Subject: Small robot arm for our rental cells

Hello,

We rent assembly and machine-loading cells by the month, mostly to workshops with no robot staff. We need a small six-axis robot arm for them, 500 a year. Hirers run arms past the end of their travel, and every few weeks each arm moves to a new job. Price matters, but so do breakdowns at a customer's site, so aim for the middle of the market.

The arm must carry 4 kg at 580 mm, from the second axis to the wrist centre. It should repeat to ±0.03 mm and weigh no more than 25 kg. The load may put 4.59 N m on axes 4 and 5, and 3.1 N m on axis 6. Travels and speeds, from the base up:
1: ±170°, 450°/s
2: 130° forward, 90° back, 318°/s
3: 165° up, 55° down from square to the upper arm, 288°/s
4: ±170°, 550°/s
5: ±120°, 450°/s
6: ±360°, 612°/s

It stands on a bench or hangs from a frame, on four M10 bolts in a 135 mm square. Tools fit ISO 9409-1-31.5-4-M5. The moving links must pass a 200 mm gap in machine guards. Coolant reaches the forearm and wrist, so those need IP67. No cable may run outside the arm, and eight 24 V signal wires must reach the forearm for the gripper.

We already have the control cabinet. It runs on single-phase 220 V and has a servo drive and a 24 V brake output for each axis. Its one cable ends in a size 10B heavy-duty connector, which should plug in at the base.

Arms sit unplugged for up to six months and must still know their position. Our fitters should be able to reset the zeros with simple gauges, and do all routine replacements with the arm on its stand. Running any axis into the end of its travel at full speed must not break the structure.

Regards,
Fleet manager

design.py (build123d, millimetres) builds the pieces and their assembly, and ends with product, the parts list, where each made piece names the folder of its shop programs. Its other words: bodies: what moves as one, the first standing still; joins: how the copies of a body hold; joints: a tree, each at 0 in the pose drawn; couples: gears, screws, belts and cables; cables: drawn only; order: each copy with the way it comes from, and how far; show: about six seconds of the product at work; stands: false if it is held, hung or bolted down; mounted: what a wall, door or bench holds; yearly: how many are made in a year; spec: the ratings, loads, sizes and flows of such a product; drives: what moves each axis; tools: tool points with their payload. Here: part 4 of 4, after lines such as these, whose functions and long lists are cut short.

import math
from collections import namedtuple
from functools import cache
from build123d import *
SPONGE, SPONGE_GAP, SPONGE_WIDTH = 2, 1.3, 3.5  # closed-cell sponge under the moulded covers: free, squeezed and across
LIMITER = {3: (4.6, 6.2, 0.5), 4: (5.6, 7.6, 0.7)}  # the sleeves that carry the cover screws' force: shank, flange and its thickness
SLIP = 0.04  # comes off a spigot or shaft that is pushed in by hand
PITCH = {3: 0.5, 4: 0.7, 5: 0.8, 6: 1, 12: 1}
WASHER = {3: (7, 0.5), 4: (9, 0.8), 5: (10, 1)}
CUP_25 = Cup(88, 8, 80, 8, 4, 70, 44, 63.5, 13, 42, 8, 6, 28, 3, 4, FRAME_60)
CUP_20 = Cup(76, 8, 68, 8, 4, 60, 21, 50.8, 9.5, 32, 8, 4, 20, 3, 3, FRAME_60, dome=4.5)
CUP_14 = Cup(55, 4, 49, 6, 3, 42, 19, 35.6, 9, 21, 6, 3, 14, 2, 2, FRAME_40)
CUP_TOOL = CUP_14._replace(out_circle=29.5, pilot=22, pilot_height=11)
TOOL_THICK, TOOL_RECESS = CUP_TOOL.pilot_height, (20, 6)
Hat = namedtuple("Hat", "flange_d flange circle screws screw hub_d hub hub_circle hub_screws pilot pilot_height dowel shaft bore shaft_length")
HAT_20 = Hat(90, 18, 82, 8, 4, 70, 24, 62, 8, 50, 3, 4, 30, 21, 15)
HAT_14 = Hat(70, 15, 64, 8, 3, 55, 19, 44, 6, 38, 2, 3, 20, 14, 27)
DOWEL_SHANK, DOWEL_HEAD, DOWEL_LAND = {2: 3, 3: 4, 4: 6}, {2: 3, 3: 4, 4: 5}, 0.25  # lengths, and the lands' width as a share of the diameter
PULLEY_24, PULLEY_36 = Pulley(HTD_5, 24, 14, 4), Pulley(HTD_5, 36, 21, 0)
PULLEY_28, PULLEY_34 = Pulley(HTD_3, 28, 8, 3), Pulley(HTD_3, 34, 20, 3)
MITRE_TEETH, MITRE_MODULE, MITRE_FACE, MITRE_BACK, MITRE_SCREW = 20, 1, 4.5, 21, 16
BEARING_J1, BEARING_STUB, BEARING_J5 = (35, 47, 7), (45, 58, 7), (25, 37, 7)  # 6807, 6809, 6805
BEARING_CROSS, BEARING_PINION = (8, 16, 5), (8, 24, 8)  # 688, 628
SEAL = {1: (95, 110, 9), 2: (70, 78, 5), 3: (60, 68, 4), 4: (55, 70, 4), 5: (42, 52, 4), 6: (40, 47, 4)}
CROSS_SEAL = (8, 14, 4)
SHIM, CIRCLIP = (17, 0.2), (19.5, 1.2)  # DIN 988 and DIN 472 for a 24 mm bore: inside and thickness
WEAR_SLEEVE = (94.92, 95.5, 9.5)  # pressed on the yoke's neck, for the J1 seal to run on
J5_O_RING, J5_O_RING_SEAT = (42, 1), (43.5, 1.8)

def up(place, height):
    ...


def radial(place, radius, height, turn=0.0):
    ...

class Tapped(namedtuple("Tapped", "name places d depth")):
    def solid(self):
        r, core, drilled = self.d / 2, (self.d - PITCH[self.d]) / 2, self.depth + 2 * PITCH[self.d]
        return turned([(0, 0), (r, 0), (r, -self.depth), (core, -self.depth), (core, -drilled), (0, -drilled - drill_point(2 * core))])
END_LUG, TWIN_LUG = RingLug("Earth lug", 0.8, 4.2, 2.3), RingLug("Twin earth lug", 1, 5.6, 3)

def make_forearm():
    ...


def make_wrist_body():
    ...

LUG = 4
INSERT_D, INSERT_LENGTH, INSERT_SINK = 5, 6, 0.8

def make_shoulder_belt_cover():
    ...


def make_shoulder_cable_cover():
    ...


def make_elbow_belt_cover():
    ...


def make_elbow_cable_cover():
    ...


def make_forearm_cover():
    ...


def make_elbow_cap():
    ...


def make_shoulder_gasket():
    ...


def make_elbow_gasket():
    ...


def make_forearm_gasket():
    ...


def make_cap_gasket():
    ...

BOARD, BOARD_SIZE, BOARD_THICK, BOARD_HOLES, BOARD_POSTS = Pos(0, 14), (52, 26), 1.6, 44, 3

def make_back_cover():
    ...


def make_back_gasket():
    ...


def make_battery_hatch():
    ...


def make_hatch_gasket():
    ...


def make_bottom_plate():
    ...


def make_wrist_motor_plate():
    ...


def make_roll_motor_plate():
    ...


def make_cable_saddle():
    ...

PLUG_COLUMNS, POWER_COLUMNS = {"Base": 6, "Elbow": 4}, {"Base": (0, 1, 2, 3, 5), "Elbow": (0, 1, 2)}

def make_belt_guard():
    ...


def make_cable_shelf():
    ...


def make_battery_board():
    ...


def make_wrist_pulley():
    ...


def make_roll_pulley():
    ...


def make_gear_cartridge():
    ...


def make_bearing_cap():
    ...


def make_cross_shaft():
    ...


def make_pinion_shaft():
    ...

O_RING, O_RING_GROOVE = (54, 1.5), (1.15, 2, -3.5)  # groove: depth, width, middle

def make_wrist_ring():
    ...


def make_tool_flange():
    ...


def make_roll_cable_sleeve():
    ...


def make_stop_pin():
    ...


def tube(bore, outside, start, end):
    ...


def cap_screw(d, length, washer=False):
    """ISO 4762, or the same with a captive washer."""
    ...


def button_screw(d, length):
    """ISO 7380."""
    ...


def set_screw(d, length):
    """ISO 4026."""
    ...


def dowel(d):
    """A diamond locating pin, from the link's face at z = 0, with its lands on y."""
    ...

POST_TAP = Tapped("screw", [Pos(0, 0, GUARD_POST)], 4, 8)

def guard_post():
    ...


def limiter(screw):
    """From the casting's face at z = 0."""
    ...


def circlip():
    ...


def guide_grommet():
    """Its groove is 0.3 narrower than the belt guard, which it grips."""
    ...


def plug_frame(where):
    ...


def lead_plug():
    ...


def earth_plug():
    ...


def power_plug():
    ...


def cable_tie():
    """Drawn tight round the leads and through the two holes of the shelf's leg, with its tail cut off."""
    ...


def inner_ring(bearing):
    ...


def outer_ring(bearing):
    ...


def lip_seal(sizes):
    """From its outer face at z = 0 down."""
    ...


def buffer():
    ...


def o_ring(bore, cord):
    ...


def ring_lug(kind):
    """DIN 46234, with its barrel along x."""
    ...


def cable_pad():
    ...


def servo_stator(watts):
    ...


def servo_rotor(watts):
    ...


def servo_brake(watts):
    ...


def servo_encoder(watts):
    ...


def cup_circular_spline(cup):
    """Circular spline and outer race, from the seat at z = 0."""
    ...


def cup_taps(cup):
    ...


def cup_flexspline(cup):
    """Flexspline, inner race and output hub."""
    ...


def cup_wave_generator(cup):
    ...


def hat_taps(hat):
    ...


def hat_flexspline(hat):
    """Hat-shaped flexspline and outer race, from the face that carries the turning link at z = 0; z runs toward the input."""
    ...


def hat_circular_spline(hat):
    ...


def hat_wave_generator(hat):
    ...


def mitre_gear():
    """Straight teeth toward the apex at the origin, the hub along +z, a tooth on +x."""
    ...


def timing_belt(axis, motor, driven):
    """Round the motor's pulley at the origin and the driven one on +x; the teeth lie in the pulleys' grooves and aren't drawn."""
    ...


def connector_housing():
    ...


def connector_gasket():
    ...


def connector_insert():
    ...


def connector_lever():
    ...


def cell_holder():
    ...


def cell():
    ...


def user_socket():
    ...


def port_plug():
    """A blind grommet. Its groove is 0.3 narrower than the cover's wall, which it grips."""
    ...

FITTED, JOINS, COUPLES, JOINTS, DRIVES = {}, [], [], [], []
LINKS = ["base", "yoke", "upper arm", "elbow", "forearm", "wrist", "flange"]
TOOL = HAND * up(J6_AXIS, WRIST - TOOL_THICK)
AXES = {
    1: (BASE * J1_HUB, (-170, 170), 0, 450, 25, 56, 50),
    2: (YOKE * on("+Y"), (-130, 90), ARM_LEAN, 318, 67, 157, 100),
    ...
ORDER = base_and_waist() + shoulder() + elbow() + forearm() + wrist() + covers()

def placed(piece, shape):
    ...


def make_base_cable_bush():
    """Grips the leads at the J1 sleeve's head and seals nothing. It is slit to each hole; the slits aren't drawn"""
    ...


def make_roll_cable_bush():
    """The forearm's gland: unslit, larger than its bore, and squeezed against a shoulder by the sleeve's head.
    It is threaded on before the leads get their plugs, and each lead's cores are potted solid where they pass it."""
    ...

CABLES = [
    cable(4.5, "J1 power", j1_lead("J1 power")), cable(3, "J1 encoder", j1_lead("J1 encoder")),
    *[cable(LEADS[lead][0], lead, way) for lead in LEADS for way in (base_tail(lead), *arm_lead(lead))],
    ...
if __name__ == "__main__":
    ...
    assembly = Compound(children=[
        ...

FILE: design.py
        *placed("Forearm", make_forearm()),  # Forearm
        *placed("Roll cable sleeve", make_roll_cable_sleeve()),  # Roll cable sleeve
        *placed("Roll pulley", make_roll_pulley()),  # Roll pulley
        *placed("Roll motor plate", make_roll_motor_plate()),  # Roll motor plate
        *placed("Wrist pulley", make_wrist_pulley()),  # Wrist pulley
        *placed("Wrist body", make_wrist_body()),  # Wrist body
        *placed("Gear cartridge", make_gear_cartridge()),  # Gear cartridge
        *placed("Cross shaft", make_cross_shaft()),  # Cross shaft
        *placed("Bearing cap", make_bearing_cap()),  # Bearing cap
        *placed("Wrist ring", make_wrist_ring()),  # Wrist ring
        *placed("Tool flange", make_tool_flange()),  # Tool flange
        *placed("Pinion shaft", make_pinion_shaft()),  # Pinion shaft
        *placed("Wrist motor plate", make_wrist_motor_plate()),  # Wrist motor plate
        *placed("Back cover", make_back_cover()),  # Back cover
        *placed("Battery board", make_battery_board()),  # Battery board
        *placed("Bottom plate", make_bottom_plate()),  # Bottom plate
        *placed("Cable saddle", make_cable_saddle()),  # Cable saddle
        *placed("Base cable bush", make_base_cable_bush()),  # Base cable bush
        *placed("Roll cable bush", make_roll_cable_bush()),  # Roll cable bush
        *placed("Back gasket", make_back_gasket()),  # Back gasket
        *placed("Shoulder gasket", make_shoulder_gasket()),  # Shoulder gasket
        *placed("Shoulder belt cover", make_shoulder_belt_cover()),  # Shoulder belt cover
        *placed("Shoulder cable cover", make_shoulder_cable_cover()),  # Shoulder cable cover
        *placed("Elbow gasket", make_elbow_gasket()),  # Elbow gasket
        *placed("Elbow belt cover", make_elbow_belt_cover()),  # Elbow belt cover
        *placed("Elbow cable cover", make_elbow_cable_cover()),  # Elbow cable cover
        *placed("Cap gasket", make_cap_gasket()),  # Cap gasket
        *placed("Elbow cap", make_elbow_cap()),  # Elbow cap
        *placed("Forearm gasket", make_forearm_gasket()),  # Forearm gasket
        *placed("Forearm cover", make_forearm_cover()),  # Forearm cover
        *placed("Stop pin", make_stop_pin()),  # Stop pin
        *placed("Belt guard", make_belt_guard()),  # Belt guard
        *placed("Cable shelf", make_cable_shelf()),  # Cable shelf
        *placed("Battery hatch", make_battery_hatch()),  # Battery hatch
        *placed("Hatch gasket", make_hatch_gasket()),  # Hatch gasket
        *placed("J1 reducer circular spline", hat_circular_spline(HAT_20)),  # J1 reducer circular spline
        *placed("J1 reducer flexspline", hat_flexspline(HAT_20)),  # J1 reducer flexspline
        *placed("J1 reducer wave generator", hat_wave_generator(HAT_20)),  # J1 reducer wave generator
        *placed("J2 reducer circular spline", cup_circular_spline(CUP_25)),  # J2 reducer circular spline
        *placed("J2 reducer flexspline", cup_flexspline(CUP_25)),  # J2 reducer flexspline
        *placed("J2 reducer wave generator", cup_wave_generator(CUP_25)),  # J2 reducer wave generator
        *placed("J3 reducer circular spline", cup_circular_spline(CUP_20)),  # J3 reducer circular spline
        *placed("J3 reducer flexspline", cup_flexspline(CUP_20)),  # J3 reducer flexspline
        *placed("J3 reducer wave generator", cup_wave_generator(CUP_20)),  # J3 reducer wave generator
        *placed("J4 reducer circular spline", hat_circular_spline(HAT_14)),  # J4 reducer circular spline
        *placed("J4 reducer flexspline", hat_flexspline(HAT_14)),  # J4 reducer flexspline
        *placed("J4 reducer wave generator", hat_wave_generator(HAT_14)),  # J4 reducer wave generator
        *placed("J5 reducer circular spline", cup_circular_spline(CUP_14)),  # J5 reducer circular spline
        *placed("J5 reducer flexspline", cup_flexspline(CUP_14)),  # J5 reducer flexspline
        *placed("J5 reducer wave generator", cup_wave_generator(CUP_14)),  # J5 reducer wave generator
        *placed("J6 reducer circular spline", cup_circular_spline(CUP_TOOL)),  # J6 reducer circular spline
        *placed("J6 reducer flexspline", cup_flexspline(CUP_TOOL)),  # J6 reducer flexspline
        *placed("J6 reducer wave generator", cup_wave_generator(CUP_TOOL)),  # J6 reducer wave generator
        *placed("Servo 100 W brake", servo_brake(100)),  # Servo 100 W brake
        *placed("Servo 100 W encoder", servo_encoder(100)),  # Servo 100 W encoder
        *placed("Servo 100 W rotor", servo_rotor(100)),  # Servo 100 W rotor
        *placed("Servo 100 W stator", servo_stator(100)),  # Servo 100 W stator
        *placed("Servo 200 W brake", servo_brake(200)),  # Servo 200 W brake
        *placed("Servo 200 W encoder", servo_encoder(200)),  # Servo 200 W encoder
        *placed("Servo 200 W rotor", servo_rotor(200)),  # Servo 200 W rotor
        *placed("Servo 200 W stator", servo_stator(200)),  # Servo 200 W stator
        *placed("Servo 400 W brake", servo_brake(400)),  # Servo 400 W brake
        *placed("Servo 400 W encoder", servo_encoder(400)),  # Servo 400 W encoder
        *placed("Servo 400 W rotor", servo_rotor(400)),  # Servo 400 W rotor
        *placed("Servo 400 W stator", servo_stator(400)),  # Servo 400 W stator
        *placed("Servo 50 W brake", servo_brake(50)),  # Servo 50 W brake
        *placed("Servo 50 W encoder", servo_encoder(50)),  # Servo 50 W encoder
        *placed("Servo 50 W rotor", servo_rotor(50)),  # Servo 50 W rotor
        *placed("Servo 50 W stator", servo_stator(50)),  # Servo 50 W stator
        *placed("Cross shaft bearing inner ring", inner_ring(BEARING_CROSS)),  # Cross shaft bearing inner ring
        *placed("Cross shaft bearing outer ring", outer_ring(BEARING_CROSS)),  # Cross shaft bearing outer ring
        *placed("J1 shaft bearing inner ring", inner_ring(BEARING_J1)),  # J1 shaft bearing inner ring
        *placed("J1 shaft bearing outer ring", outer_ring(BEARING_J1)),  # J1 shaft bearing outer ring
        *placed("J5 support bearing inner ring", inner_ring(BEARING_J5)),  # J5 support bearing inner ring
        *placed("J5 support bearing outer ring", outer_ring(BEARING_J5)),  # J5 support bearing outer ring
        *placed("Pinion bearing inner ring", inner_ring(BEARING_PINION)),  # Pinion bearing inner ring
        *placed("Pinion bearing outer ring", outer_ring(BEARING_PINION)),  # Pinion bearing outer ring
        *placed("Support bearing inner ring", inner_ring(BEARING_STUB)),  # Support bearing inner ring
        *placed("Support bearing outer ring", outer_ring(BEARING_STUB)),  # Support bearing outer ring
        *placed("J1 belt", timing_belt(1, PULLEY_24, PULLEY_36)),  # J1 belt
        *placed("J2 belt", timing_belt(2, PULLEY_24, PULLEY_24)),  # J2 belt
        *placed("J3 belt", timing_belt(3, PULLEY_24, PULLEY_24)),  # J3 belt
        *placed("J4 belt", timing_belt(4, PULLEY_28, PULLEY_34)),  # J4 belt
        *placed("J5 belt", timing_belt(5, PULLEY_28, PULLEY_28)),  # J5 belt
        *placed("J6 belt", timing_belt(6, PULLEY_28, PULLEY_28)),  # J6 belt
        *placed("J1 seal", lip_seal(SEAL[1])),  # J1 seal
        *placed("J2 seal", lip_seal(SEAL[2])),  # J2 seal
        *placed("J3 seal", lip_seal(SEAL[3])),  # J3 seal
        *placed("J4 seal", lip_seal(SEAL[4])),  # J4 seal
        *placed("J5 seal", lip_seal(SEAL[5])),  # J5 seal
        *placed("J6 seal", lip_seal(SEAL[6])),  # J6 seal
        *placed("Buffer", buffer()),  # Buffer
        *placed("Cable pad", cable_pad()),  # Cable pad
        *placed("Cell", cell()),  # Cell
        *placed("Cell holder", cell_holder()),  # Cell holder
        *placed("Connector gasket", connector_gasket()),  # Connector gasket
        *placed("Connector housing", connector_housing()),  # Connector housing
        *placed("Connector insert", connector_insert()),  # Connector insert
        *placed("Connector lever", connector_lever()),  # Connector lever
        *placed("Earth lug", ring_lug(END_LUG)),  # Earth lug
        *placed("Twin earth lug", ring_lug(TWIN_LUG)),  # Twin earth lug
        *placed("Insert M4", tube(4, INSERT_D, -INSERT_LENGTH, 0)),  # Insert M4
        *placed("J5 O-ring", o_ring(*J5_O_RING)),  # J5 O-ring
        *placed("Mitre gear", mitre_gear()),  # Mitre gear
        *placed("O-ring", o_ring(*O_RING)),  # O-ring
        *placed("Port plug", port_plug()),  # Port plug
        *placed("Sealing washer", tube(4.1, 7, 0, 1)),  # Sealing washer
        *placed("Spacer", tube(3.2, 6, 0, BOARD_POSTS)),  # Spacer
        *placed("User socket", user_socket()),  # User socket
        *placed("Wear sleeve", tube(*WEAR_SLEEVE[:2], -WEAR_SLEEVE[2], 0)),  # Wear sleeve
        *placed("Cross shaft seal", lip_seal(CROSS_SEAL)),  # Cross shaft seal
        *placed("Shim", tube(SHIM[0], BEARING_PINION[1] - 0.1, 0, SHIM[1])),  # Shim
        *placed("Circlip", circlip()),  # Circlip
        *placed("Guide grommet", guide_grommet()),  # Guide grommet
        *placed("Guard post", guard_post()),  # Guard post
        *placed("Base plug frame", plug_frame("Base")),  # Base plug frame
        *placed("Base plug", lead_plug()),  # Base plug
        *placed("Base power plug", power_plug()),  # Base power plug
        *placed("Base earth plug", earth_plug()),  # Base earth plug
        *placed("Elbow plug frame", plug_frame("Elbow")),  # Elbow plug frame
        *placed("Elbow plug", lead_plug()),  # Elbow plug
        *placed("Elbow power plug", power_plug()),  # Elbow power plug
        *placed("Elbow earth plug", earth_plug()),  # Elbow earth plug
        *placed("Cable tie", cable_tie()),  # Cable tie
        *placed("Limiter M3", limiter(3)),  # Limiter M3
        *placed("Limiter M4", limiter(4)),  # Limiter M4
        *placed("Black screw M3x10", cap_screw(3, 10)),  # Black screw M3x10
        *placed("Black screw M3x12", cap_screw(3, 12)),  # Black screw M3x12
        *placed("Black screw M3x16", cap_screw(3, 16)),  # Black screw M3x16
        *placed("Black screw M3x20", cap_screw(3, 20)),  # Black screw M3x20
        *placed("Black screw M3x8", cap_screw(3, 8)),  # Black screw M3x8
        *placed("Black screw M4x10", cap_screw(4, 10)),  # Black screw M4x10
        *placed("Black screw M4x12", cap_screw(4, 12)),  # Black screw M4x12
        *placed("Black screw M4x16", cap_screw(4, 16)),  # Black screw M4x16
        *placed("Black screw M4x25", cap_screw(4, 25)),  # Black screw M4x25
        *placed("Black screw M6x16", cap_screw(6, 16)),  # Black screw M6x16
        *placed("Button screw M3x8", button_screw(3, 8)),  # Button screw M3x8
        *placed("Button screw M4x10", button_screw(4, 10)),  # Button screw M4x10
        *placed("Button screw M4x20", button_screw(4, 20)),  # Button screw M4x20
        *placed("Button screw M4x6", button_screw(4, 6)),  # Button screw M4x6
        *placed("Button screw M4x8", button_screw(4, 8)),  # Button screw M4x8
        *placed("Dowel 2", dowel(2)),  # Dowel 2
        *placed("Dowel 3", dowel(3)),  # Dowel 3
        *placed("Dowel 4", dowel(4)),  # Dowel 4
        *placed("Screw M3x10", cap_screw(3, 10)),  # Screw M3x10
        *placed("Screw M3x6", cap_screw(3, 6)),  # Screw M3x6
        *placed("Screw M3x8", cap_screw(3, 8)),  # Screw M3x8
        *placed("Screw M4x10", cap_screw(4, 10)),  # Screw M4x10
        *placed("Screw M4x12", cap_screw(4, 12)),  # Screw M4x12
        *placed("Sems screw M3x8", cap_screw(3, 8, washer=True)),  # Sems screw M3x8
        *placed("Sems screw M4x12", cap_screw(4, 12, washer=True)),  # Sems screw M4x12
        *placed("Sems screw M5x12", cap_screw(5, 12, washer=True)),  # Sems screw M5x12
        *placed("Sems screw M5x8", cap_screw(5, 8, washer=True)),  # Sems screw M5x8
        *placed("Set screw M3x4", set_screw(3, 4)),  # Set screw M3x4
        *placed("Set screw M3x6", set_screw(3, 6)),  # Set screw M3x6
        *placed("Set screw M4x6", set_screw(4, 6)),  # Set screw M4x6
    ])

WHITE = "#ecebe3 paint"


def made(piece, material, finish):
    return {"folder": piece.lower().replace(" ", "_"), "material": material, "finish": finish}


def bought(name, grams, finish, material="steel", taps=(), **more):
    threads = [{"male": False, "d": tap.d, "pitch": PITCH[tap.d], "from": list(place.position), "to": list(up(place, -tap.depth).position)}
               for tap in taps for place in tap.places]
    return {"bought": name, "grams": grams, "finish": finish, "material": material, **({"threads": threads} if threads else {}), **more}


def stud(d, start, end):
    return [{"male": True, "d": d, "pitch": PITCH[d], "from": [0, 0, start], "to": [0, 0, end]}]


def servo_pieces(watts, torque, grams):
    name = f"AC servo motor {watts} W 220 V, {torque} N m, with 24 V holding brake of the same torque, 20-bit absolute encoder and shortened shaft"
    looks = (("stator", 0.52, "black paint"), ("rotor", 0.16, "steel"), ("brake", 0.27, "dark grey paint"), ("encoder", 0.05, "#a8241c plastic"))
    return {f"Servo {watts} W {part}": bought(name, round(share * grams), finish) for part, share, finish in looks}


def reducer_pieces(axis, unit, size, kind, grams):
    hollow, (rated, peak, ratio) = isinstance(unit, Hat), AXES[axis][-3:]
    name = f"strain wave reducer size {size}, {ratio}:1, {kind} type, {rated} N m rated and {peak} peak, with crossed roller bearing"
    return {f"J{axis} reducer circular spline": bought(name, round(0.45 * grams), "blackened steel", taps=hat_taps(unit) if hollow else ()),
            f"J{axis} reducer flexspline": bought(name, round(0.35 * grams), "steel", taps=() if hollow else cup_taps(unit)),
            f"J{axis} reducer wave generator": bought(name, round(0.2 * grams), "steel")}


def bearing_pieces(piece, name, grams):
    return {f"{piece} {part} ring": bought(name, round(share * grams, 1), "steel") for part, share in (("inner", 0.3), ("outer", 0.7))}


def standard(piece, name, finish="stainless steel"):
    return {key: {"bought": f"{name} {key.split()[-1]}", "finish": finish} for key in FITTED if key.startswith(piece)}


CONNECTOR_NAME = "heavy-duty bulkhead connector size 10B with two locking levers, modular insert: 36 poles 400 V 10 A, 36 poles 32 V 4 A, and earth"
PLUG_NAME = ("keyed latching plugs: Micro-Fit 3.0, 6 poles 600 V 5 A, for the motors; slim, 8 poles 30 V 1 A, for signals; "
             "one 4 mm pin, 20 A, crimped on 1.5 mm2, for earth; earth bay bonded to its foot")
PIECES = {
    **{piece: made(piece, "aluminium A356", WHITE) for piece in ("Base", "Shoulder yoke", "Upper arm", "Elbow housing", "Forearm", "Wrist body")},
    **{piece: made(piece, "PC-ABS", WHITE) for piece in ("Shoulder belt cover", "Shoulder cable cover", "Elbow belt cover", "Elbow cable cover",
                                                         "Forearm cover", "Elbow cap")},
    **{piece: made(piece, "foam", "#deddd5 rubber") for piece in ("Shoulder gasket", "Elbow gasket", "Forearm gasket", "Cap gasket")},
    **{piece: made(piece, "rubber NBR", "#deddd5 rubber") for piece in ("Back gasket", "Hatch gasket")},
    **{piece: made(piece, "rubber NBR", "black rubber") for piece in ("Base cable bush", "Roll cable bush")},
    "Back cover": made("Back cover", "aluminium 6061-T6", WHITE),
    "Bottom plate": made("Bottom plate", "aluminium 5052-H32", "aluminium"),
    **{piece: made(piece, "mild steel S235", "zinc steel") for piece in ("Eared motor plate", "Elbow motor plate", "Roll motor plate",
                                                                         "Wrist motor plate")},
    **{piece: made(piece, "steel DC01", "zinc steel") for piece in ("Cable saddle", "Belt guard", "Cable shelf")},
    "Battery hatch": made("Battery hatch", "aluminium 5052-H32", WHITE),
    "Stop pin": made("Stop pin", "alloy steel 42CrMo4", "zinc steel"),
    **{piece: made(piece, "aluminium 7075-T6", "anodised aluminium") for piece in ("Arm pulley", "Wrist pulley", "Roll pulley", "Base pulley")},
    **{piece: made(piece, "aluminium 7075-T6", "aluminium") for piece in ("Base drive shaft", "Gear cartridge")},
    **{piece: made(piece, "steel C45", "blackened steel") for piece in ("Support stub", "Cross shaft", "Pinion shaft", "Tool flange")},
    "Wrist ring": made("Wrist ring", "aluminium 6061-T6", "#1b1b1d paint"),
    **{piece: made(piece, "aluminium 6061-T6", "anodised aluminium") for piece in ("Base cable sleeve", "Roll cable sleeve", "Bearing cap")},
    "Battery board": made("Battery board", "FR4", "green"),
    **servo_pieces(400, 1.27, 1740), **servo_pieces(200, 0.637, 1260), **servo_pieces(100, 0.318, 620), **servo_pieces(50, 0.159, 520),
    **reducer_pieces(1, HAT_20, 20, "hollow hat", 1380), **reducer_pieces(2, CUP_25, 25, "full-length cup", 1350),
    **reducer_pieces(3, CUP_20, 20, "flat cup", 660), **reducer_pieces(4, HAT_14, 14, "hollow hat", 710),
    **reducer_pieces(5, CUP_14, 14, "flat cup", 260), **reducer_pieces(6, CUP_TOOL, 14, "flat cup", 280),
    **{f"J{axis} belt": bought(f"timing belt HTD {name}", grams, "black rubber", "rubber") for axis, name, grams in
       ((1, "305-5M-9", 11), (2, "325-5M-9", 12), (3, "335-5M-9", 12), (4, "183-3M-6", 3), (5, "369-3M-6", 6), (6, "270-3M-6", 4))},
    **{piece: bought("radial shaft seal {}x{}x{} NBR".format(*sizes), round(sizes[1] * sizes[2] / 30), "black rubber", "rubber NBR")
       for piece, sizes in [*((f"J{axis} seal", sizes) for axis, sizes in SEAL.items()), ("Cross shaft seal", CROSS_SEAL)]},
    **bearing_pieces("J1 shaft bearing", "ball bearing 6807-2RS C3 35x47x7", 29), **bearing_pieces("Support bearing", "ball bearing 6809-2RS 45x58x7",
                                                                                                40),
    **bearing_pieces("J5 support bearing", "ball bearing 6805-2RS 25x37x7", 22),
    **bearing_pieces("Cross shaft bearing", "ball bearing 688-2RS 8x16x5", 4),
    **bearing_pieces("Pinion bearing", "ball bearing 628, open, 8x24x8", 17),
    "Mitre gear": bought("mitre gear module 1, 20 teeth, bore 8, case-hardened and lapped", 16, "blackened steel",
                         taps=[Tapped("set screw", [radial(Location(), 8, MITRE_SCREW)], 3, 4)]),
    **{piece: {"bought": "ORING {}x{}".format(*sizes), "material": "rubber NBR"} for piece, sizes in (("O-ring", O_RING), ("J5 O-ring", J5_O_RING))},
    "Sealing washer": bought("bonded sealing washer M4, 4.1x7x1, stainless with NBR lip", 0.2, "stainless steel", "stainless steel 304"),
    "Wear sleeve": bought("shaft wear sleeve for 95 mm, 0.3 thick, ground", 7, "stainless steel", "stainless steel 304"),
    "Earth lug": bought("ring cable lug DIN 46234 5-2.5, tinned", 1.3, "tin", "copper"),
    "Twin earth lug": bought("ring cable lug DIN 46234 5-6, tinned", 1.6, "tin", "copper"),
    "Cable pad": bought("self-adhesive EPDM sponge pad 24x12x5", 0.3, "black rubber", "foam"),
    "Cable tie": bought("cable tie 100x2.5, 80 N", 0.3, "black plastic", "PA6", flexible=True),
    "Buffer": bought("urethane end cap 12x9 for a 9 mm pin", 0.6, "#ecebe3 plastic", "TPU"),
    "Shim": bought("shim ring DIN 988 17x24x0.2, chosen from 0.1 to 0.3 to set the backlash", 0.3, "steel"),
    "Circlip": bought("circlip for bores DIN 472 24x1.2", 1.3, "blackened steel", "spring steel", flexible=True),
    "Guide grommet": bought("open grommet for a 25 mm hole in a 2 mm wall, bore 18.5", 2.5, "black rubber", "rubber NBR"),
    "Guard post": {**(post := bought("hexagon spacer M4x25, male and female", 7, "zinc steel", taps=[POST_TAP])), "threads": post["threads"] + stud(4, 0, -8)},
    **{f"{where} {part}": bought(f"frame of {2 * columns} sockets with {PLUG_NAME}", grams, finish, "PBT-GF30 V0")
       for where, columns in PLUG_COLUMNS.items()
       for part, grams, finish in (("plug frame", 3 * columns, "black plastic"), ("plug", 0.8, "#8d8f8c plastic"), ("power plug", 1.2, "black plastic"),
                                   ("earth plug", 1.5, "#9bb51e plastic"))},
    **{f"Limiter M{d}": bought(f"flanged compression limiter for M{d}, knurled, {SPONGE_GAP + LUG} long", round(0.15 * d, 1), "nickel", "brass")
       for d in LIMITER},
    "Port plug": bought("blind grommet for a 10 mm hole in a 2 mm wall", 0.6, "#77756f rubber", "rubber NBR"),
    "Connector housing": bought(CONNECTOR_NAME, 95, "#c9c9c2 paint", "aluminium"), "Connector insert": bought(CONNECTOR_NAME, 60, "#8d8f8c plastic",
                                                                                                              "PC"),
    "Connector gasket": bought("flange gasket for a size 10B housing", 2, "#8d8f8c rubber", "rubber NBR"),
    "Connector lever": bought(CONNECTOR_NAME, 12, "#d8d8d0 plastic", "PC"),
    "User socket": bought("M12 panel socket, 8 poles, 30 V 2 A, IP67", 15, "nickel", "brass", threads=stud(12, 0, -6)),
    "Cell holder": bought("AA cell holder with leads and self-adhesive back", 6, "black plastic", "ABS"),
    "Cell": bought("primary lithium cell ER14505, size AA, 3.6 V 2.4 Ah", 18, "#5b3fa0 plastic"),
    "Spacer": bought("nylon spacer 6x3.2x3", 0.1, "white plastic", "PA6"),
    # Black screws are of class 12.9, the sems screws of zinc-plated steel, the others A2-70. The moulded covers' screws have a nylon patch and go in dry, as threadlocker cracks PC-ABS.
    # All others but the sems screws go in with threadlocker, which also seals their holes.
    **standard("Screw M", "ISO4762"), **standard("Black screw", "ISO4762", "blackened steel"),
    **standard("Button screw", "ISO7380"), **standard("Set screw", "ISO4026"),
    **{f"Sems screw M{d}x{length}": bought(f"socket cap sems screw M{d}x{length} with captive conical spring washer", grams, "zinc steel",
                                           threads=stud(d, 0, WASHER[d][1] - length)) for d, length, grams in ((3, 8, 1), (4, 12, 2.5), (5, 8, 3.5),
                                                                                                               (5, 12, 4))},
    **{f"Dowel {d}": bought(f"diamond locating pin, hardened and ground, press-fit shank {d}x{shank}, head {d - SLIP:g}x{DOWEL_HEAD[d]}", grams, "steel")
       for (d, shank), grams in zip(DOWEL_SHANK.items(), (0.1, 0.4, 0.9))},
    "Insert M4": {"bought": "INSERT M4x6"},
}
BODIES = {body: [] for body in LINKS}
for piece, copies in FITTED.items():
    for number, (body, _) in enumerate(copies, 1):
        BODIES.setdefault(body, []).append(f"{piece}-{number}")

product = {
    "name": "Six-axis assembly robot arm, 4 kg, 580 mm",
    "yearly": 500,
    "pieces": PIECES,
    "bodies": BODIES,
    # The inserts are set in hot; the tool flange and the gear cartridge are bedded on flange sealant
    "joins": JOINS,
    "joints": JOINTS,
    # The cross shaft is hinged on the wrist, but its belt lies on the forearm: the J6 motor also turns by J5's angle
    "couples": COUPLES,
    "drives": DRIVES,
    "tools": [{"on": "Tool flange-1", "at": list(up(TOOL, TOOL_THICK).position), "payload_kg": 4}],
    # The cabinet holds the six drives, the brake supply and the two-channel stop circuit, which cuts the drives and drops the brakes.
    # Each drive is limited to its reducer's peak torque. J1's brake gives 0.637 x 75 = 48 N m, under its reducer's 56. All rails come in by the base connector:
    #   motor phases, 220 V from each axis's drive, with earth, four cores in "Jn power": J2 2.8 A (9.8 peak) on 0.75 mm2; J1, J3 1.6 A (5.6) on 0.5 mm2;
    #     J4, J5 1.1 A (3.9) and J6 0.8 A (2.8) on 0.34 mm2. With the drives' limits no lead carries more than 5 A
    #   brakes, 24 V from the cabinet's six brake outputs: 0.3 A each; a pair of 0.2 mm2, insulated for 600 V like the phases, in "Jn power"
    #   encoders, 5 V from each drive: 0.1 A each; supply, serial pair and battery pair, 0.1 mm2, in "Jn encoder"
    #   turn-count battery, 3.6 V lithium AA cell through the battery board: 0.4 mA in all, joined to the six battery pairs behind the connector
    #   protective earth, 1.5 mm2 from the connector to a screw of its own in base, yoke, upper arm and forearm, and to the elbow by its plug frame;
    #     it passes each frame in a single-pole plug of 20 A
    #   user signals, 24 V from the cabinet's inputs and outputs: eight wires of 0.12 mm2, 0.5 A each, to the socket on the forearm
    "cables": CABLES,
    # The harness comes tested in three parts: the connector's tails, the arm's leads and the wrist's leads. The 6.5 mm plugs between them pass
    # the sleeves one after another. The motors' leads follow with their crimped contacts bare, and get their plugs' housings afterwards.
    # The J1 and J4 belts come off over the plugs, J1's with the robot off its stand; the leads stay in.
    # The cell comes out with its own hatch. The zeros are found again by a gauge key at J1, J4, J5 and J6 and a gauge pin at J2 and J3.
    "order": ORDER,
    "show": [
        {"move": {"J1": 60, "J2": -70, "J3": 15, "J5": -65}, "seconds": 1.3},
        {"move": {"J2": -85, "J3": 12, "J5": -46, "J6": 90}, "seconds": 0.7},
        {"move": {"J2": -50, "J3": 10, "J5": -79}, "seconds": 0.6},
        {"move": {"J1": -115, "J4": 90, "J5": 45, "J6": -180}, "seconds": 1.5},
        {"move": {"J2": -85, "J3": 12, "J4": 0, "J5": -46, "J6": 180}, "seconds": 0.9},
        {"move": {"J1": 0, "J2": 0, "J3": 0, "J5": 0, "J6": 0}, "seconds": 1.3},
    ],
    "stands": False,
    "mounted": ["Base-1"],
    "spec": {"grams": 22000, "volts": 220, "watts": 1050, "mates": [["Tool flange-1", "PCD 31.5"], ["Base-1", "holes 135"]],
             "loads": [{"on": "Tool flange-1", "newtons": 40}, *({"joint": joint, "newton_metres": moment} for joint,
                                                                 moment in (("J4", 4.59), ("J5", 4.59), ("J6", 3.1)))]},
}
